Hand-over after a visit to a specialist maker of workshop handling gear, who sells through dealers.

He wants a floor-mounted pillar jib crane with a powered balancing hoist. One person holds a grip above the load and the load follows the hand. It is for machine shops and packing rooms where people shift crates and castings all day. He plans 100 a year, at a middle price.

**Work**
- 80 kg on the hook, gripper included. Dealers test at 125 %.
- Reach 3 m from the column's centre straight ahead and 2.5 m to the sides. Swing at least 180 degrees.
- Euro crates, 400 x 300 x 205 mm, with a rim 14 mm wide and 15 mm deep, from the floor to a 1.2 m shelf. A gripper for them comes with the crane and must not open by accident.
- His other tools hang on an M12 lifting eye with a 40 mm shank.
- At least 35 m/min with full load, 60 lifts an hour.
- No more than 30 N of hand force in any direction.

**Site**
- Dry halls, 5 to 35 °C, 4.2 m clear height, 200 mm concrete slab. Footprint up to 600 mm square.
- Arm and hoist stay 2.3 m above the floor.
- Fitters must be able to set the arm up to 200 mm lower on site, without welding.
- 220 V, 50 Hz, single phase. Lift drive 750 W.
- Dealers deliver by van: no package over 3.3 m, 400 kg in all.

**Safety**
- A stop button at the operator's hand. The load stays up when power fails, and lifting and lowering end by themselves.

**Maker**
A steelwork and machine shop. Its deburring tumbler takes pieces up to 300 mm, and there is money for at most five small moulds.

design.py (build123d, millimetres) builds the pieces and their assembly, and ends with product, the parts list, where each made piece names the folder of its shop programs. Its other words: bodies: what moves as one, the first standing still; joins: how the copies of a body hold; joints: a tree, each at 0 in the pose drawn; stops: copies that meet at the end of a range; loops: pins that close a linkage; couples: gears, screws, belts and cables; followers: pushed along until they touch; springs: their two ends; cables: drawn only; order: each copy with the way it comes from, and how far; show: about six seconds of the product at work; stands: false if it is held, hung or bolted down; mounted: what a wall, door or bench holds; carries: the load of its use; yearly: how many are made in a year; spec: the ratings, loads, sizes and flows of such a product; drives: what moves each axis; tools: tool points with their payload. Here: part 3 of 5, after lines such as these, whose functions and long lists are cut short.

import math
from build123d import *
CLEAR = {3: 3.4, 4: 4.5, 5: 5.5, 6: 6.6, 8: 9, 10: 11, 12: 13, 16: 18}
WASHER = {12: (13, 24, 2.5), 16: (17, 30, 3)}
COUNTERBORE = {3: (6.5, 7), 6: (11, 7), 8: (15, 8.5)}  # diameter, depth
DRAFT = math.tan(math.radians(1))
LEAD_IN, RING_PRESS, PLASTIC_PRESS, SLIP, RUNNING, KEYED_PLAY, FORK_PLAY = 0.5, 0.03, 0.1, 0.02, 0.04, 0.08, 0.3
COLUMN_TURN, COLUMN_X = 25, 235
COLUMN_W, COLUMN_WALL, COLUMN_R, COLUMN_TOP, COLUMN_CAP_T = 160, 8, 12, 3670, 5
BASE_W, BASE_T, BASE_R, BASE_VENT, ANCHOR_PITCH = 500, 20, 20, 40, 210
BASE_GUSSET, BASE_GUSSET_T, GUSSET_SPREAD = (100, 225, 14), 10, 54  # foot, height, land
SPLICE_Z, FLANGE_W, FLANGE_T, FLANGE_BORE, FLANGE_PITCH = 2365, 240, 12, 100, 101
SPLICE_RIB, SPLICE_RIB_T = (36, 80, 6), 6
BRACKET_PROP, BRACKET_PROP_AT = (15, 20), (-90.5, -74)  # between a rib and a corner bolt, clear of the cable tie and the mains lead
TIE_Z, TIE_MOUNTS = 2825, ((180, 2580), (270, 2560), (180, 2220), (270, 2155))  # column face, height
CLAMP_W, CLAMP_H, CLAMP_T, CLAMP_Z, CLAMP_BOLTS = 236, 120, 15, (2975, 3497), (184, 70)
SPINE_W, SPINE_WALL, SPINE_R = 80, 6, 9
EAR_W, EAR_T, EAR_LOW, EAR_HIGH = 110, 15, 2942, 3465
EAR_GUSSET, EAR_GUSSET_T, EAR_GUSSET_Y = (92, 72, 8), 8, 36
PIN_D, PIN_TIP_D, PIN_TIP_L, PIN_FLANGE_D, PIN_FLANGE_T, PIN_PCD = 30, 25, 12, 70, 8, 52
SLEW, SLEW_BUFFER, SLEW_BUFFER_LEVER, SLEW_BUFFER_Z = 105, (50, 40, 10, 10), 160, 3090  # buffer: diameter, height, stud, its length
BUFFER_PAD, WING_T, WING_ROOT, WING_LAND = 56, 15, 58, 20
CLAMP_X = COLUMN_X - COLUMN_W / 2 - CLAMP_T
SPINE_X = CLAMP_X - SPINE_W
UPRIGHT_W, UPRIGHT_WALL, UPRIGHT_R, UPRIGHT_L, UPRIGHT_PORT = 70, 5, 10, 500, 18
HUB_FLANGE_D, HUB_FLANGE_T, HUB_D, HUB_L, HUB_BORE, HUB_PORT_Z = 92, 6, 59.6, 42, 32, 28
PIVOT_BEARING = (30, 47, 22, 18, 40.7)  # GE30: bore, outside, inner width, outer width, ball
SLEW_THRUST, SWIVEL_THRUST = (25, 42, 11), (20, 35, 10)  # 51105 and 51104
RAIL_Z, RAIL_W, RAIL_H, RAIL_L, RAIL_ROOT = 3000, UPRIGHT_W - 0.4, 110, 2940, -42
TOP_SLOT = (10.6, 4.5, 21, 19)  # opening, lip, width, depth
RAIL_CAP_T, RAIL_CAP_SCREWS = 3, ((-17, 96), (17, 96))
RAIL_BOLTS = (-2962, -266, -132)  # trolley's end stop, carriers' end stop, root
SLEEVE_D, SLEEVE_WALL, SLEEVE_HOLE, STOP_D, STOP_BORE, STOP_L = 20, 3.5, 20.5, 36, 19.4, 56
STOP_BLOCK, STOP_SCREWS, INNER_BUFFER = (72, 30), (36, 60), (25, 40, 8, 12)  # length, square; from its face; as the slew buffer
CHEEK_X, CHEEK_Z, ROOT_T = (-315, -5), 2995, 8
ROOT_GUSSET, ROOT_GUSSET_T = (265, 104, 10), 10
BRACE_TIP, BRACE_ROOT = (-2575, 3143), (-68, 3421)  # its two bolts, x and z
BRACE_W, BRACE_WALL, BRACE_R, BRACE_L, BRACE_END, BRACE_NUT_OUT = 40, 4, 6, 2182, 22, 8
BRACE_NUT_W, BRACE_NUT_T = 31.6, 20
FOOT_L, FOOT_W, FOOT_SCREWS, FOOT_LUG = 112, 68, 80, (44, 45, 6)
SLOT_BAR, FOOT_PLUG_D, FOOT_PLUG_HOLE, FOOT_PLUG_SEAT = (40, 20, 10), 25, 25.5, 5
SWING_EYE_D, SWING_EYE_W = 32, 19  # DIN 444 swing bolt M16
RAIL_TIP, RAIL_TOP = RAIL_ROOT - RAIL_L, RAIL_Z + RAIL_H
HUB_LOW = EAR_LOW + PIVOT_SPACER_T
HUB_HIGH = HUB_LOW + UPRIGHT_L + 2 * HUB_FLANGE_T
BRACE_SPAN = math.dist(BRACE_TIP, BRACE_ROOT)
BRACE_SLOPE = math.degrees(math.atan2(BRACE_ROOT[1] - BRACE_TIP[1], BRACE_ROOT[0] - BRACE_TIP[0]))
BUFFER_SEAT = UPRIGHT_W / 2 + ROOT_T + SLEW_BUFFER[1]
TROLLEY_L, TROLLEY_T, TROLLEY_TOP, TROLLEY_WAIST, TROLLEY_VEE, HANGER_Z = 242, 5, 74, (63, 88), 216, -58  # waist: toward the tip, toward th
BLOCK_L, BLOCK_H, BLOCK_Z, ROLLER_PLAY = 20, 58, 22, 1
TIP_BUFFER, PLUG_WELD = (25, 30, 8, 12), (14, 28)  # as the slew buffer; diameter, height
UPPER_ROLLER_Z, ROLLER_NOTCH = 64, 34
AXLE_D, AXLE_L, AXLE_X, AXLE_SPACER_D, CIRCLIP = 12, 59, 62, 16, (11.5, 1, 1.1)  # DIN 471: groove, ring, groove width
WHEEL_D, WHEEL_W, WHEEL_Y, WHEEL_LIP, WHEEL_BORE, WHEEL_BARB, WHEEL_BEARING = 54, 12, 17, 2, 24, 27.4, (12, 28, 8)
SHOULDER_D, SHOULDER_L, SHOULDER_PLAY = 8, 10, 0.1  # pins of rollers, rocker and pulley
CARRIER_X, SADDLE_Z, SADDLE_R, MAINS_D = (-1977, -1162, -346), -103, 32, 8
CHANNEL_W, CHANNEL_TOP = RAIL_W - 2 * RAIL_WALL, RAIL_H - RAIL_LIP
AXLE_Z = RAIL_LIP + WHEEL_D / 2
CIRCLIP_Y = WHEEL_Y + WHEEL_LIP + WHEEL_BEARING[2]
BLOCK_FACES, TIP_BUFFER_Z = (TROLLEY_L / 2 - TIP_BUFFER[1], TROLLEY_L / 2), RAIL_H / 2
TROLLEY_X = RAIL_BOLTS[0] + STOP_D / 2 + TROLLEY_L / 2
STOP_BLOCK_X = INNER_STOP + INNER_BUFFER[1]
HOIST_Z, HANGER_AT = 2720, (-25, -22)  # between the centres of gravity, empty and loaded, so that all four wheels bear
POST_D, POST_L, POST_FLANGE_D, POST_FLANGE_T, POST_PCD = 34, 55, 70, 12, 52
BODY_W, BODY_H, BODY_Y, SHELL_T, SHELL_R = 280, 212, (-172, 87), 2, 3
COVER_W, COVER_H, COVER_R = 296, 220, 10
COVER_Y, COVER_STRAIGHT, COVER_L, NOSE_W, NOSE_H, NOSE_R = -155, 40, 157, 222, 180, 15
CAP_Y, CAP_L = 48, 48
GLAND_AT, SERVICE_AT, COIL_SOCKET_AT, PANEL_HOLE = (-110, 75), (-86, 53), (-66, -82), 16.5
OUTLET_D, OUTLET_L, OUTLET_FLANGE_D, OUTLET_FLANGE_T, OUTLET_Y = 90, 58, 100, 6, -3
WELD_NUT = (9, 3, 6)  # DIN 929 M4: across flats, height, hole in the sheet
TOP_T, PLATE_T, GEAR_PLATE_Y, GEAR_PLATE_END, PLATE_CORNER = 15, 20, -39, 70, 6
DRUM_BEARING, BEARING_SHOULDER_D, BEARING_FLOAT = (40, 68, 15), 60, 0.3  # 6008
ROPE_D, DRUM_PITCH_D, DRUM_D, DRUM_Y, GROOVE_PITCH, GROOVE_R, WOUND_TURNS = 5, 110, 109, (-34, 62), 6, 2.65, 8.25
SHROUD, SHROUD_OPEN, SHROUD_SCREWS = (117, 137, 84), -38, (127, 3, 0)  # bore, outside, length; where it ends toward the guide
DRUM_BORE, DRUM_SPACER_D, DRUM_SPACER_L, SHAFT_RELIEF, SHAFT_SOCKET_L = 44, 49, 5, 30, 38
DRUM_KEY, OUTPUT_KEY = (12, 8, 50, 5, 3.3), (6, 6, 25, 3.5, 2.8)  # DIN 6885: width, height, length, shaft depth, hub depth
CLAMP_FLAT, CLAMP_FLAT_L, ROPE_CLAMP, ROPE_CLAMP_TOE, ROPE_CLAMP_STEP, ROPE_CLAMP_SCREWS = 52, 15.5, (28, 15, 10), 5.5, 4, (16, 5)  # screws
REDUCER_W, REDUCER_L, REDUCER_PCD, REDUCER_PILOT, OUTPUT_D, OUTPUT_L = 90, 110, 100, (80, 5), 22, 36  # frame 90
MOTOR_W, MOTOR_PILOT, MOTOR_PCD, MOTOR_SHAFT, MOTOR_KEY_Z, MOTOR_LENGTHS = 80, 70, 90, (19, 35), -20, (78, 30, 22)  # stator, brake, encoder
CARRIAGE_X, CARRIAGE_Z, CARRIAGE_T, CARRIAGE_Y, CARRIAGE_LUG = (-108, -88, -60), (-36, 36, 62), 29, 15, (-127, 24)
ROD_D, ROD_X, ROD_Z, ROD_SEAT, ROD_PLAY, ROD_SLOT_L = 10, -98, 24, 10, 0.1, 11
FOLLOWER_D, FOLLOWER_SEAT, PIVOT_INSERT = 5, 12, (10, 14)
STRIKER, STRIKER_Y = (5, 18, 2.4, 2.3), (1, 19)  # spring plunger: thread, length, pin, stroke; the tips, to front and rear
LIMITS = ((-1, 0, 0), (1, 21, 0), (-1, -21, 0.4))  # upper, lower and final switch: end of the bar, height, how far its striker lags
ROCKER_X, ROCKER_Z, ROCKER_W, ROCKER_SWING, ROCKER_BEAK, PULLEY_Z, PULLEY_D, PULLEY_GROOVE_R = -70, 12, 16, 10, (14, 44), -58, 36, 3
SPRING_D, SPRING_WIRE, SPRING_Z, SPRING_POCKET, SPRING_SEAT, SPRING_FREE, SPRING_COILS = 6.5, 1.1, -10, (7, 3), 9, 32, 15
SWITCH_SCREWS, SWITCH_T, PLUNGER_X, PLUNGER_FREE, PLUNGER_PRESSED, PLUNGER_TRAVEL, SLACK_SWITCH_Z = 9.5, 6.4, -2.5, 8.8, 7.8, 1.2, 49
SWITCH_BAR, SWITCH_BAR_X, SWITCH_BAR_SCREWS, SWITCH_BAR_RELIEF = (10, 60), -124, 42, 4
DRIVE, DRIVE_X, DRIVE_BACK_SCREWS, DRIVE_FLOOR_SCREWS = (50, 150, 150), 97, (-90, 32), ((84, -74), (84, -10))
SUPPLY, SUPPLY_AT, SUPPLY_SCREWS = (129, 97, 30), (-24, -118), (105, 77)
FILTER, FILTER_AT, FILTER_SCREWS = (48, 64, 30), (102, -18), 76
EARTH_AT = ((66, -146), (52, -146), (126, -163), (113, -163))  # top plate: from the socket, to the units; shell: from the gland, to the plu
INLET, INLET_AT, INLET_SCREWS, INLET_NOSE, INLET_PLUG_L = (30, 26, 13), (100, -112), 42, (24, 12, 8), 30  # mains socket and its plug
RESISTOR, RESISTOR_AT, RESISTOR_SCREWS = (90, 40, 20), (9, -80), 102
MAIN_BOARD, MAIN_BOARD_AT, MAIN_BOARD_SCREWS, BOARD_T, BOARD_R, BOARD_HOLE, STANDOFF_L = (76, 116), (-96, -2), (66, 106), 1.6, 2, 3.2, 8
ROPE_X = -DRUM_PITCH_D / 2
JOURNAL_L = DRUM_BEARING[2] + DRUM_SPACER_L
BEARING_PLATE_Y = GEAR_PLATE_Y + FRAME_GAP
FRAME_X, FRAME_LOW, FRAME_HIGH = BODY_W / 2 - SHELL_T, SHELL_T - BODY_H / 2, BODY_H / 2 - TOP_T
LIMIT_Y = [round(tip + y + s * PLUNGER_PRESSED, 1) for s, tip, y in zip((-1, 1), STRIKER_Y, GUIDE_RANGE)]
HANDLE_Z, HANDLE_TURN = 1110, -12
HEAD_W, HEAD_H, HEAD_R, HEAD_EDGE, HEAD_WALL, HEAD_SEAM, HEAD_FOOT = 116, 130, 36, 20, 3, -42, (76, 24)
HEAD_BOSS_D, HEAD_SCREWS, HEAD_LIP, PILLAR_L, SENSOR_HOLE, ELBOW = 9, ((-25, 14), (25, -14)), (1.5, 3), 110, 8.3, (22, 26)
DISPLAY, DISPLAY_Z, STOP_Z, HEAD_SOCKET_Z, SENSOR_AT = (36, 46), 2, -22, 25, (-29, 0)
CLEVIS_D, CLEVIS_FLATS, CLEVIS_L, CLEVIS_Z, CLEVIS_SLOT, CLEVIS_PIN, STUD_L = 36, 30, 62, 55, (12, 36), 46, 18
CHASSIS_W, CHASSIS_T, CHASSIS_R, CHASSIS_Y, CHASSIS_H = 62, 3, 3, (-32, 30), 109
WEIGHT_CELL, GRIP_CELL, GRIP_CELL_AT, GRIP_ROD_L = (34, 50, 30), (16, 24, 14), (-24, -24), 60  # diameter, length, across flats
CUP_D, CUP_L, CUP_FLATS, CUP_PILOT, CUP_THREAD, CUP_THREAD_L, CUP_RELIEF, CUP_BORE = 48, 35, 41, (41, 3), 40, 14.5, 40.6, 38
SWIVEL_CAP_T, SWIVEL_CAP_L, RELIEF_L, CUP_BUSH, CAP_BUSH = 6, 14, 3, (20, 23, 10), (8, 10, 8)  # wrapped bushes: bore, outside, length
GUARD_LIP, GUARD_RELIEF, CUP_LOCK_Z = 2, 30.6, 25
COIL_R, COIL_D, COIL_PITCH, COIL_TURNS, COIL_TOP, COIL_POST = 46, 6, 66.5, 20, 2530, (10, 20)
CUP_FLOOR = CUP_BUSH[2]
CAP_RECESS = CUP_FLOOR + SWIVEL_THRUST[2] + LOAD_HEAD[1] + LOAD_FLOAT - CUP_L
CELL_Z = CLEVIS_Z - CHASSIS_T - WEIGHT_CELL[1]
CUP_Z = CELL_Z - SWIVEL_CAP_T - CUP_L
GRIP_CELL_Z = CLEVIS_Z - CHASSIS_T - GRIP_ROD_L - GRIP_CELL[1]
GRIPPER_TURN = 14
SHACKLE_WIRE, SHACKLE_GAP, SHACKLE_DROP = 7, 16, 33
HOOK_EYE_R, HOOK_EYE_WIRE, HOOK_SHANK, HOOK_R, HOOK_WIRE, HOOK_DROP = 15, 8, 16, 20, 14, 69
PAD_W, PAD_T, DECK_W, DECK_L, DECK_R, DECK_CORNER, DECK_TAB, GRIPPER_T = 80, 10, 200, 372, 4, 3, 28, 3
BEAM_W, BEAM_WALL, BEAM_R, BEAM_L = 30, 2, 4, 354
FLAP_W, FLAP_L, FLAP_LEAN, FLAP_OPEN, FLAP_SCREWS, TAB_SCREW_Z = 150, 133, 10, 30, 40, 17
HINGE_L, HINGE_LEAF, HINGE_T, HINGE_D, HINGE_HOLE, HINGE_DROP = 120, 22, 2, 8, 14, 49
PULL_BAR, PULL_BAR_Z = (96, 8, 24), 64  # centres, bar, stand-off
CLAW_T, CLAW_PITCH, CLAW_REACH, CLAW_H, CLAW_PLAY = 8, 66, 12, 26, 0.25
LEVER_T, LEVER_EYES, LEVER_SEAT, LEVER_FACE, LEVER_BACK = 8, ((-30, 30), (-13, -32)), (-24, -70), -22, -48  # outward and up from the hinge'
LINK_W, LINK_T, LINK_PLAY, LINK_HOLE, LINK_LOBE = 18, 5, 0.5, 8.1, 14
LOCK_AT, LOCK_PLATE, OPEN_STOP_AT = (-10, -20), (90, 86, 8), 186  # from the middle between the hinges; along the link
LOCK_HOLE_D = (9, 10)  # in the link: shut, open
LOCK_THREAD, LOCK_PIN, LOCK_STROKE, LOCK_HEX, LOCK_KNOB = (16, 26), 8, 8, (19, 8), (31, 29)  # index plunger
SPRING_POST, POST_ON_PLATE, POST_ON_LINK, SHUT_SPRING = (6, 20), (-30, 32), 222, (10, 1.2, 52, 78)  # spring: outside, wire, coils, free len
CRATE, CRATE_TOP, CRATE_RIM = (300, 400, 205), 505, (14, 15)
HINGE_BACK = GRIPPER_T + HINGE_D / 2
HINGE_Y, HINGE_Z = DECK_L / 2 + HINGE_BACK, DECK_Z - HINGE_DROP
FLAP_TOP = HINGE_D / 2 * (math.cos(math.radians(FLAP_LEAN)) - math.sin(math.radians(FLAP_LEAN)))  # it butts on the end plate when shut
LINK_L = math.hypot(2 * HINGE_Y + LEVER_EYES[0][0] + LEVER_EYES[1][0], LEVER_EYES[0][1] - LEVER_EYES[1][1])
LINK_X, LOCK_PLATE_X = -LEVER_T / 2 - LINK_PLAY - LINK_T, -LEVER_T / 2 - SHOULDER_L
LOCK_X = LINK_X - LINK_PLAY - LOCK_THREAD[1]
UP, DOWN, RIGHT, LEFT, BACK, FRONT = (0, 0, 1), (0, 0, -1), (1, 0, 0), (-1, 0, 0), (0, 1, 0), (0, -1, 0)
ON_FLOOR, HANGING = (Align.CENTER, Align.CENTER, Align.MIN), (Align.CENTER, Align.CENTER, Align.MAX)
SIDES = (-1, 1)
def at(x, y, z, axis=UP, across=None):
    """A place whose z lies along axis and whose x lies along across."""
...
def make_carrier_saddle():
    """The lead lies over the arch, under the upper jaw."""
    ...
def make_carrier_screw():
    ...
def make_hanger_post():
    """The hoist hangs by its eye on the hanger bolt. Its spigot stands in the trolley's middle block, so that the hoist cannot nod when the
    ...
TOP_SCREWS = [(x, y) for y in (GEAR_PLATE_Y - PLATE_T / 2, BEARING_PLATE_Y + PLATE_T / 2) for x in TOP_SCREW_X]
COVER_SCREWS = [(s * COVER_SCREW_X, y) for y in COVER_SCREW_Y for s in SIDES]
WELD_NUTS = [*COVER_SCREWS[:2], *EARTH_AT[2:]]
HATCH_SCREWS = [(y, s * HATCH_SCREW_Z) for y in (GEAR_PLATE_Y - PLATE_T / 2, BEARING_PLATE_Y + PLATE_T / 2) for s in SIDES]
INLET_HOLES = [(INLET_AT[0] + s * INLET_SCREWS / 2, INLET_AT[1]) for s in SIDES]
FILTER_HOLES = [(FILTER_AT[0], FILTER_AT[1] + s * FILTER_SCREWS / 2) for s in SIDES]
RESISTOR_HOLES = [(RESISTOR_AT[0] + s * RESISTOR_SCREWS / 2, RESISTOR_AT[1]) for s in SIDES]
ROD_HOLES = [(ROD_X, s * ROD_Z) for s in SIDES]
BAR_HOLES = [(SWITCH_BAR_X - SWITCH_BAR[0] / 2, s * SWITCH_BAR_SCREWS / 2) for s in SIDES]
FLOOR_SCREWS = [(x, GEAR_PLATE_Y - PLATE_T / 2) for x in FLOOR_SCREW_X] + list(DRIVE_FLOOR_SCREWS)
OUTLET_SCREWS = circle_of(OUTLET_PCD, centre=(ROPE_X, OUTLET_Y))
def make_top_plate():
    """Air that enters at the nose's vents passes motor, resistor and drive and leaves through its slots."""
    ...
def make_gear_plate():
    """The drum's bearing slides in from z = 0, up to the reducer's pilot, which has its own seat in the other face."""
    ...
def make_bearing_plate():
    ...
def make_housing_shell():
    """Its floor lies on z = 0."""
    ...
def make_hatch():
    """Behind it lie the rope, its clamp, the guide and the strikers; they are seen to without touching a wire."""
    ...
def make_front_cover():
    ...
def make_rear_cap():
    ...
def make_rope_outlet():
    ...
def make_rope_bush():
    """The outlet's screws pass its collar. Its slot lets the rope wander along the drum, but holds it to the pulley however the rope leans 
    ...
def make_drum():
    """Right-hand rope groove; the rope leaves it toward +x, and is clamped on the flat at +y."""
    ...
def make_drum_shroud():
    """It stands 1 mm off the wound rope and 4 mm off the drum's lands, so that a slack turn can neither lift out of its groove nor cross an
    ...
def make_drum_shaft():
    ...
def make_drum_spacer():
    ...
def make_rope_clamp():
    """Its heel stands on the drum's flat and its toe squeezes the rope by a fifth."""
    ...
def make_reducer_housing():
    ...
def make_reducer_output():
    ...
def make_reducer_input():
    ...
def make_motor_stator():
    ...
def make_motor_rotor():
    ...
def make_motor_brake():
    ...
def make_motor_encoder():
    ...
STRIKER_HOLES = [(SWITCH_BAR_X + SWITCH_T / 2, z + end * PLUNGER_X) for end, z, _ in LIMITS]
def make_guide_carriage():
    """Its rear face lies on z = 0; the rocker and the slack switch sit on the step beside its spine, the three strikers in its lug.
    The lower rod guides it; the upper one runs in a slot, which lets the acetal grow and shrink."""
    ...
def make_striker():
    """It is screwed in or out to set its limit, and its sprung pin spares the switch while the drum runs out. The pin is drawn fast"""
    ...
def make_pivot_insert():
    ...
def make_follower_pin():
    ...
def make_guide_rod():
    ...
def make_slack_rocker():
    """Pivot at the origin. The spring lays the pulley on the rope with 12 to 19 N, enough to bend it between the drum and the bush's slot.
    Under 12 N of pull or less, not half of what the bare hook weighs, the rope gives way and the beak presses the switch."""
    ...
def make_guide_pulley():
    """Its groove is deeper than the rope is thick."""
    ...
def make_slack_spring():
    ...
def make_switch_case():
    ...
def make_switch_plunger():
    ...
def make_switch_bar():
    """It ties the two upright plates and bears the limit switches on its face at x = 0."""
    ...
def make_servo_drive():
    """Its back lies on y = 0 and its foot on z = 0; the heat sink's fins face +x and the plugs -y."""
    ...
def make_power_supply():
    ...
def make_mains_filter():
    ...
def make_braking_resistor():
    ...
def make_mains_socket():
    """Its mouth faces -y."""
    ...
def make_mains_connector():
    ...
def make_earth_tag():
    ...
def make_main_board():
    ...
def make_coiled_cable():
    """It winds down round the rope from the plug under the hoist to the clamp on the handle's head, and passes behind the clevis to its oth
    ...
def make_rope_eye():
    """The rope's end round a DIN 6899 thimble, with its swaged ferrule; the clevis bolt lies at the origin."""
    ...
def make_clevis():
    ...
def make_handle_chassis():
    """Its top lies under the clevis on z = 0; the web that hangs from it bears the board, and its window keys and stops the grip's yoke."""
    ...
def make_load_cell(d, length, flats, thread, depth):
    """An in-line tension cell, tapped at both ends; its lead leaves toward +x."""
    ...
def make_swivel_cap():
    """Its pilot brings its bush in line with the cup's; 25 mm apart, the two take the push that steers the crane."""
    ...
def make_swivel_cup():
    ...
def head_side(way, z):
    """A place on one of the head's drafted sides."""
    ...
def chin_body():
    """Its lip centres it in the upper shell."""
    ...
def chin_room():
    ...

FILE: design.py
def make_lower_shell():
    with BuildPart() as shell:
        add(chin_body())
        add(chin_room(), mode=Mode.SUBTRACT)
        with Locations(SENSOR_AT):
            Hole(SENSOR_HOLE / 2)
    return shell.part


def make_display():
    with BuildPart() as display:
        with BuildSketch():
            RectangleRounded(DISPLAY[0] + 7, DISPLAY[1] + 7, 2)
        extrude(amount=1.5)
        Box(*DISPLAY, 10, align=HANGING)
        with Locations((0, 0, 1.5)):
            Box(DISPLAY[0] - 2, DISPLAY[1] - 2, 1, mode=Mode.SUBTRACT)
    return display.part


def make_stop_body():
    return turned((0, -21), (15, -21), (15, -10), (16, -10), (16, 0), (20, 0), (20, 4, 1), (13.2, 4), (13.2, -4), (0, -4))


def make_stop_head():
    with BuildPart() as head:
        add(turned((0, 0), (13, 0), (13, 8.5), (30, 8.5, 1), (30, 20), (0, 20)))
        fillet(head.edges().group_by(Axis.Z)[-1], 6)
    return head.part


def make_hand_sensor():
    return turned((0, -3), (11, -3, 1), (11, 0), (8, 0), (8, 20, LEAD_IN), (0, 20))


# ---------------------------------------------------------------- hook, gripper and crate

def make_shackle():
    """Its pin lies along x through the origin."""
    leg = (SHACKLE_GAP + SHACKLE_WIRE) / 2
    with BuildPart() as bow:
        with BuildLine(Plane.XZ):
            Line((-leg, -6), (-leg, -SHACKLE_DROP))
            CenterArc((0, -SHACKLE_DROP), leg, 180, 180)
            Line((leg, -SHACKLE_DROP), (leg, -6))
        with BuildSketch(Plane((-leg, 0, -6))):
            Circle(SHACKLE_WIRE / 2)
        sweep()
        with Locations(at(-leg, 0, 0, RIGHT), at(leg, 0, 0, RIGHT)):
            Cylinder(8.5, SHACKLE_WIRE + 1)
            Hole(8 / 2)
    return bow.part


def make_shackle_pin():
    return make_cap_screw(8, SHACKLE_GAP + 2 * SHACKLE_WIRE + 1)


def make_hook():
    """Its eye lies in the xz plane round the origin; the bill opens toward +y. 80 kg load its back with 85 MPa."""
    with BuildPart() as hook:
        with Locations(at(0, 0, 0, FRONT)):
            Torus(HOOK_EYE_R, HOOK_EYE_WIRE / 2)
        add(turned((0, -HOOK_EYE_R + 1), (HOOK_SHANK, -HOOK_EYE_R + 1, 2), (HOOK_SHANK, HOOK_R - HOOK_DROP - 6, 3), (0, HOOK_R - HOOK_DROP - 6)))
        with BuildSketch(Plane.XZ), Locations((0, HOOK_R - HOOK_DROP)):
            Circle(HOOK_WIRE / 2)
        revolve(axis=Axis((0, 0, -HOOK_DROP), RIGHT), revolution_arc=260)
    return hook.part


def make_hook_latch():
    """A spring leaf across the hook's mouth, from the shank to the bill."""
    with BuildPart() as latch:
        with BuildSketch(Plane.YZ):
            Polygon((HOOK_SHANK / 2, HOOK_R + 2), (HOOK_SHANK / 2, HOOK_R), (13.4, -2.3), (14, -2.3), align=None)
        extrude(amount=2, both=True)
    return latch.part


def make_gripper_deck():
    """Its top lies on z = 0."""
    with BuildPart() as deck:
        with BuildSketch(Plane.YZ) as section:
            between(-DECK_L / 2, DECK_L / 2, -DECK_TAB, 0)
            between(GRIPPER_T - DECK_L / 2, DECK_L / 2 - GRIPPER_T, -DECK_TAB, -GRIPPER_T, Mode.SUBTRACT)
            fillet(section.vertices().group_by(Axis.Y)[1], DECK_R)
            fillet(section.vertices().group_by(Axis.Y)[-1], DECK_R + GRIPPER_T)
        extrude(amount=FLAP_W / 2, both=True)
        with BuildSketch():
            RectangleRounded(DECK_W, BEAM_L, DECK_CORNER)
        extrude(amount=-GRIPPER_T)
        Hole(CLEAR[12] / 2)
        with Locations(at(0, 0, -TAB_SCREW_Z, FRONT)), GridLocations(FLAP_SCREWS, 0, 3, 1):
            Hole(CLEAR[5] / 2)
    return deck.part


def make_gripper_beam():
    return square_tube(BEAM_W, BEAM_WALL, BEAM_R, BEAM_L)


def make_eye_pad():
    with BuildPart() as pad:
        with BuildSketch():
            RectangleRounded(PAD_W, PAD_W, 6)
        extrude(amount=PAD_T)
        Hole(12 / 2)
    return pad.part


def make_end_plate():
    """Heights count from the hinge's pin."""
    with BuildPart() as plate:
        with BuildSketch() as flat:
            between(-FLAP_W / 2, FLAP_W / 2, -HINGE_D / 2, HINGE_DROP - 2)
            fillet(flat.vertices(), 2)
        extrude(amount=GRIPPER_T)
        with Locations((0, HINGE_HOLE), (0, HINGE_DROP - TAB_SCREW_Z)), GridLocations(FLAP_SCREWS, 0, 3, 1):
            Hole(CLEAR[5] / 2)
    return plate.part


def make_flap():
    with BuildPart() as flap:
        with BuildSketch() as flat:
            between(-FLAP_W / 2, FLAP_W / 2, -FLAP_TOP - FLAP_L, -FLAP_TOP)
            fillet(flat.vertices(), 2)
        extrude(amount=GRIPPER_T)
        with Locations((0, -HINGE_HOLE)), GridLocations(FLAP_SCREWS, 0, 3, 1):
            Hole(CLEAR[5] / 2)
        with Locations((0, -PULL_BAR_Z)), GridLocations(PULL_BAR[0], 0, 2, 1):
            Hole(CLEAR[4] / 2)
    return flap.part


def on_flap(z):
    """The place on the shut flap's inner face at this height, counted from the hinge's pin."""
    lean = math.radians(FLAP_LEAN)
    return (-HINGE_BACK - z * math.sin(lean)) / math.cos(lean), z


def make_claw():
    """Drawn from the hinge's pin: its back follows the flap and its top is level. The shut flaps stand 2 mm off the rim, so each claw keeps 10 mm under it."""
    top, tip = CRATE_TOP - CRATE_RIM[1] - CLAW_PLAY - HINGE_Z, CRATE[1] / 2 - CLAW_REACH - HINGE_Y
    foot = on_flap(top - CLAW_H)
    with BuildPart() as claw:
        with BuildSketch():
            Polygon(on_flap(top), (tip, top), (tip, top - 3), (foot[0] - 3, foot[1]), foot, align=None)
        extrude(amount=CLAW_T)
    return claw.part


def make_flap_lever():
    """Drawn from the hinge's pin; it reaches round the hinge's middle nuts. The link takes the near lever's upper eye and the far lever's lower one."""
    (eye_y, eye_z), (high, low) = LEVER_EYES[0], LEVER_SEAT
    top, foot = eye_z + LINK_W / 2, on_flap(low)
    with BuildPart() as lever:
        with BuildSketch() as flat:
            Polygon(on_flap(high), (LEVER_FACE, high), (LEVER_FACE, top), (eye_y - LINK_W / 2, top), (LEVER_BACK, high), (foot[0] - LEVER_T, low), foot, align=None)
            fillet(flat.vertices().filter_by(lambda v: v.X < LEVER_FACE + 1), 4)
        extrude(amount=LEVER_T)
        with Locations(*LEVER_EYES):
            Hole(6 / 2)
    return lever.part

def link_place(angle):
    """The link seen along x from the middle between the hinges, with the near flap opened by angle; its own x runs from the near eye to the far one."""
    upper, far_pin, crank = Vector(LEVER_EYES[0]).rotate(Axis.Z, angle), Vector(HINGE_Y, 0), math.hypot(*LEVER_EYES[1])
    near = Vector(-HINGE_Y - upper.X, upper.Y)
    span = near - far_pin
    turn = math.acos((crank ** 2 + span.length ** 2 - LINK_L ** 2) / (2 * crank * span.length))
    far = far_pin + span.normalized().rotate(Axis.Z, math.degrees(turn)) * crank
    return Plane(near, far - near, UP).location


def flat_spot(place, x, y):
    return tuple((place * Pos(x, y)).position)[:2]


LOCK_HOLES = [flat_spot(link_place(angle).inverse(), *LOCK_AT) for angle in (0, FLAP_OPEN)]
OPEN_STOP = flat_spot(link_place(FLAP_OPEN), OPEN_STOP_AT, -(LINK_W + SHOULDER_D) / 2)
SPRING_POSTS = [POST_ON_PLATE, flat_spot(link_place(0), POST_ON_LINK, 0)]
SHUT_SPRING_L = math.dist(*SPRING_POSTS) - SPRING_POST[0]


def make_flap_link():
    """It makes the flaps move together. The lock's pin drops into one hole of its lobe when they are shut, and into the other when they are open."""
    (shut_x, shut_y), (open_x, _) = LOCK_HOLES
    with BuildPart() as link:
        with BuildSketch() as flat:
            SlotCenterPoint((LINK_L / 2, 0), (LINK_L, 0), LINK_W)
            between(open_x - LINK_LOBE, shut_x + LINK_LOBE, shut_y - LINK_LOBE, 0)
            fillet(flat.vertices().filter_by(lambda v: abs(v.X - shut_x) < LINK_L / 4), 6)
        extrude(amount=LINK_T)
        with Locations((0, 0), (LINK_L, 0)):
            Hole(LINK_HOLE / 2)
        for place, d in zip(LOCK_HOLES, LOCK_HOLE_D):
            with Locations(place):
                Hole(d / 2)
        with Locations((POST_ON_LINK, 0)):
            Hole(5 / 2)
    return link.part


def make_lock_plate():
    """Welded under the deck; it bears the lock, the open stop and one end of the spring."""
    (width, height, thickness), top = LOCK_PLATE, HINGE_DROP - GRIPPER_T
    with BuildPart() as plate:
        with BuildSketch() as flat:
            between(-width / 2, width / 2, top - height, top)
            fillet(flat.vertices().group_by(Axis.Y)[0], 10)
        extrude(amount=thickness)
        for place, d in ((LOCK_AT, LOCK_THREAD[0]), (OPEN_STOP, 6), (POST_ON_PLATE, 5)):
            with Locations(place):
                Hole(d / 2)
    return plate.part


def make_shut_spring():
    """Hooked over two posts, it draws the flaps shut until the lock drops in."""
    return round_tube(SHUT_SPRING[0] - 2 * SHUT_SPRING[1], SHUT_SPRING[0], SHUT_SPRING_L)


def hinge_leaf(way, own, other):
    """A leaf that points up or down from the pin along x; own and other are knuckles, counted from the middle."""
    step = HINGE_L / 5
    with BuildPart() as leaf:
        with Locations((0, (HINGE_T - HINGE_D) / 2, way * HINGE_LEAF / 2)):
            Box(HINGE_L - 0.2, HINGE_T, HINGE_LEAF)
        with Locations(*[(k * step, 0, 0) for k in other]):
            Box(step + 0.2, HINGE_D + 1, HINGE_D + 1, mode=Mode.SUBTRACT)
        with Locations(*[at(k * step, 0, 0, RIGHT) for k in own]):
            Cylinder(HINGE_D / 2 - 0.1, step - 0.2)
        with Locations(at(0, 0, way * HINGE_HOLE, FRONT)), GridLocations(FLAP_SCREWS, 0, 3, 1):
            Hole(CLEAR[5] / 2)
    return leaf.part


def make_fixed_leaf():
    with BuildPart() as leaf:
        add(hinge_leaf(1, (-2, 0, 2), SIDES))
        Cylinder(2, HINGE_L - 1, rotation=(0, 90, 0))
    return leaf.part


def make_moving_leaf():
    with BuildPart() as leaf:
        add(hinge_leaf(-1, SIDES, (-2, 0, 2)))
        Cylinder(2.05, HINGE_L, rotation=(0, 90, 0), mode=Mode.SUBTRACT)
    return leaf.part


def make_pull_bar():
    span, d, rise = PULL_BAR
    with BuildPart() as bar:
        with BuildLine(Plane.XZ):
            FilletPolyline((-span / 2, 0), (-span / 2, rise), (span / 2, rise), (span / 2, 0), radius=10)
        with BuildSketch(), Locations((-span / 2, 0)):
            Circle(d / 2)
        sweep()
        with GridLocations(span, 0, 2, 1):
            Cylinder(0.8 * d, 3, align=ON_FLOOR)  # feet
            Hole(4 / 2, 10)
    return bar.part


def make_crate():
    """Euro crate 400 x 300; its rim's top lies on z = 0."""
    (width, length, height), (ledge, rim) = CRATE, CRATE_RIM
    panel = height - rim - 16
    with BuildPart() as crate:
        with BuildSketch():
            RectangleRounded(width, length, 10)
        extrude(amount=8 - height)
        Box(width - 40, length - 40, height, align=HANGING)
        with Locations((0, 0, -rim)):
            with GridLocations(0, length, 1, 2):
                Box(width - 90, 2 * ledge, panel, align=HANGING, mode=Mode.SUBTRACT)
            with GridLocations(width, 0, 2, 1):
                Box(2 * ledge, length - 90, panel, align=HANGING, mode=Mode.SUBTRACT)
        with BuildSketch(*[at(0, s * (length / 2 - ledge), 32 - rim - panel, (0, s, 0)) for s in SIDES]):
            for size, mode in (((130, 64), Mode.ADD), ((100, 38), Mode.SUBTRACT), ((52, 38), Mode.ADD), ((30, 22), Mode.SUBTRACT)):
                Rectangle(*size, mode=mode)  # card holder
        extrude(amount=5)
        with Locations(*[at(x, y, -28, FRONT) for x, y in grid(width - 48, length)]):
            Hole(7, 8)
        Box(width - 2 * ledge - 6, length - 2 * ledge - 6, height - 11, align=HANGING, mode=Mode.SUBTRACT)
    return crate.part


# ---------------------------------------------------------------- places

BRACKET = Rot(0, 0, COLUMN_TURN)
COLUMN = BRACKET * Pos(COLUMN_X, 0, 0)
SPLICE = COLUMN * Pos(0, 0, SPLICE_Z)
BRACE = Pos(BRACE_TIP[0], 0, BRACE_TIP[1]) * Rot(0, 90 - BRACE_SLOPE, 0)
TROLLEY = Pos(TROLLEY_X, 0, RAIL_Z)
HOIST = Pos(TROLLEY_X - HANGER_AT[0], -HANGER_AT[1], HOIST_Z)
REDUCER = HOIST * at(0, GEAR_PLATE_Y - PLATE_T, 0, FRONT)
MOTOR = REDUCER * Pos(0, 0, REDUCER_L)
CARRIAGE = HOIST * at(0, CARRIAGE_Y, 0, FRONT)
SLACK_SPRING = CARRIAGE * at(CARRIAGE_X[1] - SPRING_SEAT, SPRING_Z, SHOULDER_L / 2, RIGHT)
PLUMB = HOIST * Pos(ROPE_X, 0, -HOIST_Z)
HANDLE = PLUMB * Pos(0, 0, HANDLE_Z) * Rot(0, 0, HANDLE_TURN)
GRIPPER = PLUMB * Rot(0, 0, GRIPPER_TURN)
MAIN_BOARD_PLACE = REDUCER * Pos(*MAIN_BOARD_AT, STANDOFF_L)
HANDLE_BOARD_PLACE = HANDLE * at(0, CHASSIS_Y[1] + STANDOFF_L, 0, BACK, LEFT)
STOP_BUTTON = HANDLE * head_side(RIGHT, STOP_Z)
HEAD_SOCKET = HANDLE * head_side(LEFT, HEAD_SOCKET_Z) * Pos(0, 0, -HEAD_WALL)
GRIP_STEM_PLACE = HANDLE * at(*GRIP_CELL_AT, GRIP_CELL_Z, DOWN)
MAINS_GLAND = HOIST * at(BODY_W / 2, *GLAND_AT, RIGHT)
MAINS_PLUG = COLUMN * at(-40, 520, 18, BACK)
OVER = Rot(180, 0, 0)

PIVOTS = [BRACKET * at(0, 0, EAR_LOW - EAR_T), BRACKET * at(0, 0, EAR_HIGH + EAR_T, DOWN)]
HUBS = [at(0, 0, HUB_LOW), at(0, 0, HUB_HIGH, DOWN, LEFT)]
CLAMPS = [BRACKET * at(CLAMP_X, y, z, RIGHT) for height in CLAMP_Z for y, z in grid(*CLAMP_BOLTS, (0, height))]
CLAMP_GRIP = COLUMN_W + 2 * CLAMP_T
WINGS = [BRACKET * Pos(0, 0, SLEW_BUFFER_Z) * side for side in (OVER, Location())]
SLEW_BUFFERS = [wing * Rot(0, 0, 180 - SLEW) * at(SLEW_BUFFER_LEVER, -BUFFER_SEAT, 0, BACK) for wing in WINGS]
STOP_BLOCK_PLACE = Pos(STOP_BLOCK_X, 0, RAIL_Z + CHANNEL_TOP - STOP_BLOCK[1] / 2)
CROSS_BOLTS = [(at(x, 0, RAIL_Z + RAIL_H / 2, FRONT), UPRIGHT_W / 2 + ROOT_T if x > CHEEK_X[0] else RAIL_W / 2 + WASHER[12][2]) for x in RAIL_BOLTS]
WHEELS = [TROLLEY * at(i * AXLE_X, 0, AXLE_Z, (0, j, 0)) for i in SIDES for j in SIDES]
ROLLERS = [*[TROLLEY * at(s * (face - BLOCK_L / 2), 0, BLOCK_Z, DOWN) for s, face in zip(SIDES, BLOCK_FACES)], TROLLEY * Pos(0, 0, UPPER_ROLLER_Z)]
CARRIERS = [Pos(x, 0, RAIL_Z) for x in CARRIER_X]
DRUM_BEARINGS = [HOIST * at(0, GEAR_PLATE_Y, 0, FRONT), HOIST * at(0, BEARING_PLATE_Y, 0, BACK)]
SOCKETS = [HOIST * at(*COIL_SOCKET_AT, FRAME_LOW, DOWN), HOIST * at(FRAME_X, *SERVICE_AT, RIGHT), HEAD_SOCKET]
MAINS_SOCKET = HOIST * at(*INLET_AT, FRAME_HIGH, DOWN, LEFT)
SWITCHES = [*[HOIST * at(SWITCH_BAR_X, LIMIT_Y[end > 0], z, RIGHT, (0, 0, end)) for end, z, _ in LIMITS],
            CARRIAGE * at(CARRIAGE_X[1] - PLUNGER_PRESSED, SLACK_SWITCH_Z, SHOULDER_L, DOWN, BACK)]
EARTHS = [*[HOIST * at(x, y, FRAME_HIGH, DOWN, LEFT) for x, y in EARTH_AT[:2]], *[HOIST * Pos(x, y, FRAME_LOW + WELD_NUT[1]) for x, y in EARTH_AT[2:]]]
TIP_FORK, ROOT_FORK = BRACE_W / 2 + FORK_PLAY, SWING_EYE_W / 2 + FORK_PLAY
HINGES = [GRIPPER * Rot(0, 0, a) * Pos(0, HINGE_Y, HINGE_Z) for a in (180, 0)]
FLAPS = [hinge * Rot(FLAP_LEAN, 0, 0) for hinge in HINGES]
NUT_ROWS = [row for hinge, flap in zip(HINGES, FLAPS) for row in (hinge * Pos(0, -GRIPPER_T, HINGE_DROP - TAB_SCREW_Z), flap * Pos(0, 0, -HINGE_HOLE), hinge * Pos(0, 0, HINGE_HOLE))]
LINKAGE = GRIPPER * at(0, 0, HINGE_Z, RIGHT)
LINK = LINKAGE * Pos(0, 0, LINK_X) * link_place(0)
LINK_EYES = [LINK * at(x, 0, LINK_T + LINK_PLAY, DOWN) for x in (0, LINK_L)]
LOCK = LINKAGE * at(*LOCK_AT, LOCK_X, DOWN)
SPRING_WAY = Vector(SPRING_POSTS[1]) - Vector(SPRING_POSTS[0])
SHUT_SPRING_PLACE = LINKAGE * Plane((*SPRING_POSTS[0], 1), UP, SPRING_WAY).offset(SPRING_POST[0] / 2).location


def round_column(z, thickness):
    """Two upright plates on each face of the column."""
    return [Rot(0, 0, a) * at(COLUMN_W / 2, s * GUSSET_SPREAD + thickness / 2, z, FRONT) for a in range(0, 360, 90) for s in SIDES]


if __name__ == "__main__":
    def copies(piece, places):
        return [place * piece for place in places]

    assembly = Compound(children=[
        COLUMN * make_base_plate(),  # Base plate-1
        *copies(make_pin(16, 50), [COLUMN * Pos(x, y) for x, y in square_of(ANCHOR_PITCH)]),  # Anchor stud
        *copies(make_washer(16), [COLUMN * Pos(x, y, BASE_T) for x, y in square_of(ANCHOR_PITCH)]),  # Anchor washer
        *copies(make_nut(16), [COLUMN * Pos(x, y, BASE_T + WASHER[16][2]) for x, y in square_of(ANCHOR_PITCH)]),  # Anchor nut
        COLUMN * Pos(0, 0, BASE_T) * make_lower_column(),  # Lower column-1
        *copies(make_base_gusset(), [COLUMN * p for p in round_column(BASE_T, BASE_GUSSET_T)]),  # Base gusset
        *copies(make_splice_flange(), [SPLICE * OVER, SPLICE]),  # Splice flange
        *copies(make_splice_rib(), [side * p for side in (SPLICE * OVER, SPLICE) for p in round_column(FLANGE_T, SPLICE_RIB_T)]),  # Splice rib
        *copies(make_hex_bolt(12, 40), [SPLICE * Pos(x, y, FLANGE_T) for x, y in square_of(FLANGE_PITCH)]),  # Splice bolt
        *copies(make_washer(12), [SPLICE * at(x, y, -FLANGE_T, DOWN) for x, y in square_of(FLANGE_PITCH)]),  # Splice washer
        *copies(make_nut(12), [SPLICE * at(x, y, -FLANGE_T - WASHER[12][2], DOWN) for x, y in square_of(FLANGE_PITCH)]),  # Splice nut
        SPLICE * Pos(0, 0, FLANGE_T) * make_upper_column(),  # Upper column-1
        COLUMN * Pos(0, 0, COLUMN_TOP - COLUMN_CAP_T) * make_column_cap(),  # Column cap-1
        *copies(make_bracket_prop(), [SPLICE * Rot(0, 0, a) * Pos(*BRACKET_PROP_AT, FLANGE_T) for a in (0, 180)]),  # Bracket prop
        COLUMN * Pos(0, 0, TIE_Z) * make_cable_tie(),  # Cable tie-1
        *copies(make_tie_mount(), [COLUMN * Rot(0, 0, a) * at(COLUMN_W / 2, 0, z, RIGHT) for a, z in TIE_MOUNTS]),  # Tie mount
        MAINS_PLUG * make_mains_plug(),  # Mains plug-1

        *copies(make_clamp_plate(), [BRACKET * at(CLAMP_X + x, 0, z, RIGHT) for x in (0, CLAMP_GRIP - CLAMP_T) for z in CLAMP_Z]),  # Clamp plate
        *copies(make_hex_bolt(16, 220), [p * OVER for p in CLAMPS]),  # Clamp bolt
        *copies(make_washer(16), [p * Pos(0, 0, CLAMP_GRIP) for p in CLAMPS]),  # Clamp washer
        *copies(make_lock_nut(16), [p * Pos(0, 0, CLAMP_GRIP + WASHER[16][2]) for p in CLAMPS]),  # Clamp nut
        BRACKET * Pos(SPINE_X + SPINE_W / 2, 0, EAR_LOW) * make_spine(),  # Spine-1
        *copies(make_hinge_ear(), [p * Pos(0, 0, EAR_T) * OVER for p in PIVOTS]),  # Hinge ear
        *copies(make_ear_gusset(), [BRACKET * at(CLAMP_X, s * EAR_GUSSET_Y - EAR_GUSSET_T / 2, EAR_HIGH + EAR_T, BACK, LEFT) for s in SIDES]),  # Ear gusset
        *copies(make_buffer_wing(), [p * Pos(0, 0, -WING_T / 2) for p in WINGS]),  # Buffer wing
        *copies(make_buffer_pad(), [p * OVER for p in SLEW_BUFFERS]),  # Buffer pad
        *copies(make_buffer(*SLEW_BUFFER), SLEW_BUFFERS),  # Slew buffer
        *copies(make_pivot_pin(), PIVOTS),  # Pivot pin
        *copies(make_cap_screw(8, 20), [p * at(x, y, -PIN_FLANGE_T, DOWN) for p in PIVOTS for x, y in circle_of(PIN_PCD)]),  # Pin screw
        *copies(make_pivot_spacer(), [p * OVER for p in HUBS]),  # Pivot spacer
        *copies(make_pivot_ball(), [p * Pos(0, 0, PIVOT_BEARING[2] / 2) for p in HUBS]),  # Pivot bearing inner ring
        *copies(make_pivot_race(), [p * Pos(0, 0, PIVOT_BEARING[2] / 2) for p in HUBS]),  # Pivot bearing outer ring
        at(0, 0, HUB_LOW + PIVOT_BEARING[2] + SLEW_THRUST[2], DOWN) * make_thrust_seat(*SLEW_THRUST),  # Slew thrust bearing-1
        at(0, 0, HUB_LOW + PIVOT_BEARING[2] + SLEW_THRUST[2], DOWN) * make_thrust_washer(*SLEW_THRUST),  # Slew thrust race-1

        Pos(0, 0, HUB_LOW + HUB_FLANGE_T) * make_upright(),  # Upright-1
        *copies(make_pivot_hub(), HUBS),  # Pivot hub
        HUBS[0] * at(0, HUB_D / 2, HUB_PORT_Z, BACK) * make_grease_nipple(),  # Grease nipple-1
        HUBS[1] * at(0, (PIN_TIP_D - SLIP) / 2 + 20, HUB_PORT_Z, BACK) * make_set_screw(8, 20),  # Drag screw-1
        *copies(make_cheek(), [at(0, y, CHEEK_Z, FRONT) for y in (-UPRIGHT_W / 2, UPRIGHT_W / 2 + ROOT_T)]),  # Cheek
        Pos(0, 0, RAIL_TOP) * make_root_roof(),  # Root roof-1
        at(-UPRIGHT_W / 2, -ROOT_GUSSET_T / 2, RAIL_TOP + ROOT_T, BACK, LEFT) * make_root_gusset(),  # Root gusset-1
        *copies(make_root_lug(), [at(BRACE_ROOT[0], y, BRACE_ROOT[1], FRONT) for y in (-ROOT_FORK, ROOT_FORK + ROOT_T)]),  # Root lug
        Pos(RAIL_TIP, 0, RAIL_Z) * make_rail(),  # Rail-1
        at(RAIL_TIP - RAIL_CAP_T, 0, RAIL_Z, RIGHT) * make_rail_cap(),  # Rail cap-1
        *copies(make_button_screw(5, 12), [at(RAIL_TIP - RAIL_CAP_T, y, RAIL_Z + z, LEFT) for y, z in RAIL_CAP_SCREWS]),  # Rail cap screw
        *copies(make_crush_sleeve(), [p * Pos(0, 0, -RAIL_W / 2) for p, _ in CROSS_BOLTS]),  # Crush sleeve
        CROSS_BOLTS[0][0] * Pos(0, 0, -STOP_L / 2) * make_rail_buffer(),  # Rail buffer-1
        STOP_BLOCK_PLACE * make_stop_block(),  # Stop block-1
        STOP_BLOCK_PLACE * at(0, 0, 0, LEFT) * make_buffer(*INNER_BUFFER),  # Inner buffer-1
        *copies(make_cap_screw(8, 25), [Pos(STOP_BLOCK_X + x, 0, RAIL_TOP - TOP_SLOT[3]) for x in STOP_SCREWS]),  # Stop block screw
        *copies(make_washer(12), [CROSS_BOLTS[0][0] * at(0, 0, s * RAIL_W / 2, (0, 0, s)) for s in (1, -1)]),  # End stop washer
        *copies(make_hex_bolt(12, 90), [p * Pos(0, 0, half) for p, half in CROSS_BOLTS[:1]]),  # End stop bolt
        *copies(make_hex_bolt(12, 110), [p * Pos(0, 0, half + WASHER[12][2]) for p, half in CROSS_BOLTS[1:]]),  # Cheek bolt
        *copies(make_washer(12), [p * Pos(0, 0, half) for p, half in CROSS_BOLTS[1:]]),  # Cheek washer
        *copies(make_lock_nut(12), [p * at(0, 0, -half, DOWN) for p, half in CROSS_BOLTS]),  # Rail nut
        *copies(make_slot_bar(), [Pos(BRACE_TIP[0] + s * FOOT_SCREWS / 2, 0, RAIL_TOP - TOP_SLOT[1] - SLOT_BAR[2] / 2) for s in SIDES]),  # Slot bar
        Pos(BRACE_TIP[0], 0, RAIL_TOP) * make_brace_foot(),  # Brace foot-1
        at(BRACE_TIP[0], 0, RAIL_TOP + FOOT_PLUG_SEAT, DOWN) * make_foot_plug(),  # Foot plug-1
        *copies(make_foot_lug(), [at(BRACE_TIP[0], y, RAIL_TOP + ROOT_T, FRONT) for y in (-TIP_FORK, TIP_FORK + FOOT_LUG[2])]),  # Foot lug
        *copies(make_hex_bolt(10, 25), [Pos(BRACE_TIP[0] + s * FOOT_SCREWS / 2, 0, RAIL_TOP + ROOT_T) for s in SIDES]),  # Foot screw
        BRACE * Pos(0, 0, -BRACE_END) * make_brace(),  # Brace-1
        BRACE * Pos(0, 0, BRACE_L - BRACE_END + BRACE_NUT_OUT - BRACE_NUT_T) * make_brace_end(),  # Brace end-1
        BRACE * Pos(0, 0, BRACE_L - BRACE_END + BRACE_NUT_OUT) * make_nut(16),  # Brace lock nut-1
        BRACE * Pos(0, 0, BRACE_SPAN) * make_swing_bolt(400),  # Levelling bolt-1
        BRACE * at(0, -TIP_FORK - FOOT_LUG[2], 0, FRONT) * make_hex_bolt(12, 80),  # Brace tip bolt-1
        BRACE * at(0, TIP_FORK + FOOT_LUG[2], 0, BACK) * make_lock_nut(12),  # Brace tip nut-1
        BRACE * at(0, -ROOT_FORK - ROOT_T, BRACE_SPAN, FRONT) * make_hex_bolt(16, 70),  # Brace root bolt-1
        BRACE * at(0, ROOT_FORK + ROOT_T, BRACE_SPAN, BACK) * make_lock_nut(16),  # Brace root nut-1

        *copies(make_carrier_body(), CARRIERS),  # Carrier
        *copies(make_carrier_saddle(), [p * Pos(0, 0, SADDLE_Z) for p in CARRIERS]),  # Carrier saddle
        *copies(make_carrier_screw(), [p * Pos(0, 0, SADDLE_Z) for p in CARRIERS]),  # Saddle knob
        *copies(make_trolley_plate(), [TROLLEY * at(0, y, 0, FRONT) for y in (-SWING_EYE_W / 2, SWING_EYE_W / 2 + TROLLEY_T)]),  # Trolley plate
        *copies(make_trolley_block(), [p * OVER for p in ROLLERS]),  # Trolley block
        TROLLEY * at(-BLOCK_FACES[0], 0, TIP_BUFFER_Z, LEFT) * make_buffer(*TIP_BUFFER),  # Tip buffer-1
        *copies(make_axle(), WHEELS[::2]),  # Axle
        *copies(make_axle_spacer(), [p * Pos(0, 0, SWING_EYE_W / 2 + TROLLEY_T) for p in WHEELS]),  # Axle spacer
        *copies(make_inner_ring(*WHEEL_BEARING), [p * Pos(0, 0, WHEEL_Y + WHEEL_LIP) for p in WHEELS]),  # Wheel bearing inner ring
        *copies(make_outer_ring(*WHEEL_BEARING), [p * Pos(0, 0, WHEEL_Y + WHEEL_LIP) for p in WHEELS]),  # Wheel bearing outer ring
        *copies(make_wheel(), [p * Pos(0, 0, WHEEL_Y) for p in WHEELS]),  # Wheel
        *copies(make_circlip(), [p * Pos(0, 0, CIRCLIP_Y + 0.05) for p in WHEELS]),  # Circlip
        *copies(make_guide_roller(), [p * Pos(0, 0, SHOULDER_PLAY) for p in ROLLERS[:2]]),  # Guide roller
        ROLLERS[2] * Pos(0, 0, SHOULDER_PLAY) * make_upper_roller(),  # Upper roller-1
        *copies(make_shoulder_screw(), ROLLERS),  # Roller screw
        TROLLEY * at(0, -SWING_EYE_W / 2 - TROLLEY_T, HANGER_Z, FRONT) * make_hex_bolt(16, 65),  # Hanger bolt-1
        TROLLEY * at(0, SWING_EYE_W / 2 + TROLLEY_T, HANGER_Z, BACK) * make_lock_nut(16),  # Hanger nut-1

        HOIST * Pos(*HANGER_AT, BODY_H / 2) * make_hanger_post(),  # Hanger post-1
        *copies(make_cap_screw(8, 25), [HOIST * Pos(x, y, BODY_H / 2 + POST_FLANGE_T) for x, y in circle_of(POST_PCD, centre=HANGER_AT)]),  # Post screw
        HOIST * Pos(0, 0, FRAME_HIGH) * make_top_plate(),  # Top plate-1
        *copies(make_cap_screw(8, 25), [HOIST * Pos(x, y, BODY_H / 2 - COUNTERBORE[8][1]) for x, y in TOP_SCREWS]),  # Frame screw
        HOIST * at(0, GEAR_PLATE_Y, 0, FRONT) * make_gear_plate(),  # Gear plate-1
        HOIST * at(0, BEARING_PLATE_Y + PLATE_T, 0, FRONT) * make_bearing_plate(),  # Bearing plate-1
        REDUCER * make_reducer_housing(),  # Reducer housing-1
        REDUCER * make_reducer_output(),  # Reducer output-1
        REDUCER * make_reducer_input(),  # Reducer input-1
        *copies(make_cap_screw(6, 25), [REDUCER * at(x, y, COUNTERBORE[6][1] - PLATE_T, DOWN) for x, y in circle_of(REDUCER_PCD)]),  # Reducer screw
        MOTOR * make_motor_stator(),  # Motor stator-1
        MOTOR * make_motor_rotor(),  # Motor rotor-1
        MOTOR * Pos(0, 0, MOTOR_LENGTHS[0]) * make_motor_brake(),  # Motor brake-1
        MOTOR * Pos(0, 0, sum(MOTOR_LENGTHS[:2])) * make_motor_encoder(),  # Motor encoder-1
        *copies(make_cap_screw(6, 20), [MOTOR * Pos(x, y, 8) for x, y in circle_of(MOTOR_PCD)]),  # Motor screw
        REDUCER * at(OUTPUT_KEY[3] - OUTPUT_D / 2, 0, -5 - OUTPUT_L / 2, LEFT, UP) * make_key(*OUTPUT_KEY[:3]),  # Output key-1
        MOTOR * at(OUTPUT_KEY[3] - MOTOR_SHAFT[0] / 2, 0, MOTOR_KEY_Z, LEFT, UP) * make_key(*OUTPUT_KEY[:3]),  # Motor key-1
        *copies(make_inner_ring(*DRUM_BEARING), DRUM_BEARINGS),  # Drum bearing inner ring
        *copies(make_outer_ring(*DRUM_BEARING), DRUM_BEARINGS),  # Drum bearing outer ring
        *copies(make_drum_spacer(), [p * OVER for p in DRUM_BEARINGS]),  # Drum spacer
        HOIST * at(0, DRUM_Y[0] - JOURNAL_L, 0, BACK, LEFT) * make_drum_shaft(),  # Drum shaft-1
        HOIST * at(DRUM_KEY[3] - DRUM_BORE / 2, sum(DRUM_Y) / 2, 0, LEFT) * make_key(*DRUM_KEY[:3]),  # Drum key-1
        HOIST * at(0, DRUM_Y[0], 0, BACK, LEFT) * make_drum(),  # Drum-1
        HOIST * at(0, GEAR_PLATE_Y, 0, BACK) * make_drum_shroud(),  # Drum shroud-1
        *copies(make_cap_screw(5, 30), [REDUCER * Pos(x, y) for x, y in circle_of(*SHROUD_SCREWS)]),  # Shroud screw
        HOIST * Pos(0, DRUM_Y[1], CLAMP_FLAT) * make_rope_clamp(),  # Rope clamp-1
        *copies(make_cap_screw(5, 20), [HOIST * Pos(s * ROPE_CLAMP_SCREWS[0] / 2, DRUM_Y[1] - ROPE_CLAMP_SCREWS[1], CLAMP_FLAT + ROPE_CLAMP[2]) for s in SIDES]),  # Rope clamp screw
        *copies(make_guide_rod(), [HOIST * at(x, GEAR_PLATE_Y - ROD_SEAT + 0.1, z, BACK) for x, z in ROD_HOLES]),  # Guide rod
        CARRIAGE * make_guide_carriage(),  # Guide carriage-1

        HOIST * at(CARRIAGE_X[2] - FOLLOWER_SEAT, -GROOVE_PITCH, 0, RIGHT) * make_follower_pin(),  # Follower pin-1
        *copies(make_striker(), [HOIST * at(x, STRIKER_Y[end > 0] + lag, z, (0, -end, 0)) for (x, z), (end, _, lag) in zip(STRIKER_HOLES, LIMITS)]),  # Striker
        CARRIAGE * Pos(ROCKER_X, ROCKER_Z, SHOULDER_L) * make_pivot_insert(),  # Pivot insert-1
        CARRIAGE * Pos(ROCKER_X, ROCKER_Z, SHOULDER_PLAY) * make_slack_rocker(),  # Slack rocker-1
        CARRIAGE * Pos(ROCKER_X, PULLEY_Z, SHOULDER_L) * make_guide_pulley(),  # Guide pulley-1
        *copies(make_shoulder_screw(), [CARRIAGE * at(ROCKER_X, ROCKER_Z, SHOULDER_L, DOWN), CARRIAGE * Pos(ROCKER_X, PULLEY_Z, SHOULDER_L - SHOULDER_PLAY)]),  # Rocker screw
        SLACK_SPRING * make_slack_spring(),  # Slack spring-1
        HOIST * Pos(SWITCH_BAR_X, GEAR_PLATE_Y) * make_switch_bar(),  # Switch bar-1
        *copies(make_button_screw(5, 30), [p * Pos(x, z, PLATE_T) for p in DRUM_BEARINGS for x, z in BAR_HOLES]),  # Bar screw
        *copies(make_switch_case(), SWITCHES),  # Microswitch
        *copies(make_switch_plunger(), [p * at(PLUNGER_X, PLUNGER_FREE, SWITCH_T / 2, BACK) for p in SWITCHES]),  # Switch plunger
        *copies(make_cap_screw(2, 12), [p * Pos(s * SWITCH_SCREWS / 2, 0, SWITCH_T) for p in SWITCHES for s in SIDES]),  # Switch screw
        HOIST * Pos(DRIVE_X, BEARING_PLATE_Y, FRAME_LOW) * make_servo_drive(),  # Servo drive-1
        *copies(make_button_screw(5, 30), [HOIST * at(DRIVE_X, BEARING_PLATE_Y + PLATE_T, z, BACK) for z in DRIVE_BACK_SCREWS]),  # Drive screw
        HOIST * at(*SUPPLY_AT, FRAME_HIGH, DOWN) * make_power_supply(),  # Power supply-1
        *copies(make_cap_screw(3, 10), [HOIST * Pos(x, y, BODY_H / 2 - COUNTERBORE[3][1]) for x, y in grid(*SUPPLY_SCREWS, SUPPLY_AT)]),  # Supply screw
        HOIST * at(*FILTER_AT, FRAME_HIGH, DOWN, BACK) * make_mains_filter(),  # Mains filter-1
        *copies(make_button_screw(4, 10), [HOIST * at(x, y, FRAME_HIGH - 2, DOWN) for x, y in FILTER_HOLES]),  # Filter screw
        MAINS_SOCKET * make_mains_socket(),  # Mains socket-1
        *copies(make_button_screw(4, 10), [HOIST * at(x, y, FRAME_HIGH - 2, DOWN) for x, y in INLET_HOLES]),  # Socket screw
        MAINS_SOCKET * Pos(0, -INLET[1] / 2, INLET[2] / 2) * make_mains_connector(),  # Mains connector-1
        *copies(make_earth_tag(), EARTHS),  # Earth tag
        *copies(make_button_screw(4, 6), [p * Pos(0, 0, 0.8) for p in EARTHS]),  # Earth screw
        REDUCER * Pos(*RESISTOR_AT) * make_braking_resistor(),  # Braking resistor-1
        *copies(make_button_screw(4, 10), [REDUCER * Pos(x, y, 2) for x, y in RESISTOR_HOLES]),  # Resistor screw
        MAIN_BOARD_PLACE * make_main_board(),  # Main board-1
        *copies(make_standoff(3, 5.5, STANDOFF_L, 6), [MAIN_BOARD_PLACE * Pos(x, y, -STANDOFF_L) for x, y in grid(*MAIN_BOARD_SCREWS)]),  # Main standoff
        *copies(make_button_screw(3, 6), [MAIN_BOARD_PLACE * Pos(x, y, BOARD_T) for x, y in grid(*MAIN_BOARD_SCREWS)]),  # Main board screw
        HOIST * Pos(0, 0, -BODY_H / 2) * make_housing_shell(),  # Housing shell-1
        *copies(make_weld_nut(), [HOIST * Pos(x, y, FRAME_LOW) for x, y in WELD_NUTS]),  # Weld nut
        *copies(make_button_screw(5, 10), [HOIST * at(x, y, -BODY_H / 2, DOWN) for x, y in FLOOR_SCREWS]),  # Floor screw
        HOIST * at(-BODY_W / 2 - SHELL_T, 0, 0, RIGHT) * make_hatch(),  # Hatch-1
        *copies(make_button_screw(4, 12), [HOIST * at(-BODY_W / 2 - SHELL_T, y, z, LEFT) for y, z in HATCH_SCREWS]),  # Hatch screw
        HOIST * at(ROPE_X, OUTLET_Y, -BODY_H / 2, DOWN) * make_rope_outlet(),  # Rope outlet-1
        HOIST * at(ROPE_X, OUTLET_Y, -BODY_H / 2, DOWN) * make_rope_bush(),  # Rope bush-1
        *copies(make_button_screw(5, 16), [HOIST * Pos(x, y, FRAME_LOW) for x, y in OUTLET_SCREWS]),  # Outlet screw
        MAINS_GLAND * make_gland(16, 22, MAINS_D),  # Mains gland-1
        MAINS_GLAND * at(0, 0, -SHELL_T, DOWN) * make_panel_nut(16, 22, 5),  # Mains gland nut-1
        *copies(make_socket(), SOCKETS),  # Panel socket
        *copies(make_panel_nut(16, 19, 2), [p * Pos(0, 0, wall) for p, wall in zip(SOCKETS, (SHELL_T, SHELL_T, HEAD_WALL))]),  # Socket nut
        SOCKETS[0] * make_coil_plug(),  # Coil plug-1
        HOIST * at(0, COVER_Y, 0, FRONT) * make_front_cover(),  # Front cover-1
        HOIST * at(0, CAP_Y, 0, BACK) * make_rear_cap(),  # Rear cap-1
        *copies(make_button_screw(4, 12), [HOIST * at(x, y, s * (COVER_H / 2 - DRAFT * (max(COVER_Y - y, y - CAP_Y) - 3)), (0, 0, s)) for s in SIDES for x, y in COVER_SCREWS]),  # Cover screw
        PLUMB * Pos(0, 0, COIL_TOP) * make_coiled_cable(),  # Coiled cable-1

        HANDLE * Pos(0, 0, CLEVIS_Z + CLEVIS_PIN) * Rot(0, 0, 90) * make_rope_eye(),  # Rope eye-1
        HANDLE * Pos(0, 0, CLEVIS_Z) * make_clevis(),  # Clevis-1
        HANDLE * at(-CLEVIS_FLATS / 2, 0, CLEVIS_Z + CLEVIS_PIN, LEFT) * make_hex_bolt(10, 50),  # Clevis bolt-1
        HANDLE * at(CLEVIS_FLATS / 2, 0, CLEVIS_Z + CLEVIS_PIN, RIGHT) * make_lock_nut(10),  # Clevis nut-1
        HANDLE * Pos(0, 0, CLEVIS_Z) * make_handle_chassis(),  # Handle chassis-1
        HANDLE * Pos(0, 0, CELL_Z) * make_load_cell(*WEIGHT_CELL, 12, STUD_L + 2),  # Weight cell-1
        HANDLE * Pos(0, 0, CELL_Z - SWIVEL_CAP_T) * make_swivel_cap(),  # Swivel cap-1
        HANDLE * Pos(0, 0, CUP_Z) * make_swivel_cup(),  # Swivel cup-1
        HANDLE * Pos(0, 0, CUP_Z) * ring(*CUP_BUSH),  # Cup bush-1
        HANDLE * Pos(0, 0, CUP_Z + CUP_L + CAP_RECESS) * ring(*CAP_BUSH),  # Cap bush-1
        HANDLE * at(0, -CUP_D / 2, CUP_Z + CUP_LOCK_Z, FRONT) * make_set_screw(4, 4),  # Cup set screw-1
        HANDLE * Pos(0, 0, CUP_Z + CUP_FLOOR) * make_thrust_seat(*SWIVEL_THRUST),  # Swivel thrust bearing-1
        HANDLE * Pos(0, 0, CUP_Z + CUP_FLOOR) * make_thrust_washer(*SWIVEL_THRUST),  # Swivel thrust race-1
        HANDLE * Pos(*GRIP_CELL_AT, GRIP_CELL_Z + GRIP_CELL[1]) * make_standoff(4, 7, GRIP_ROD_L, 8),  # Grip rod-1
        HANDLE * Pos(*GRIP_CELL_AT, GRIP_CELL_Z) * Rot(0, 0, 135) * make_load_cell(*GRIP_CELL, 4, 9),  # Grip cell-1
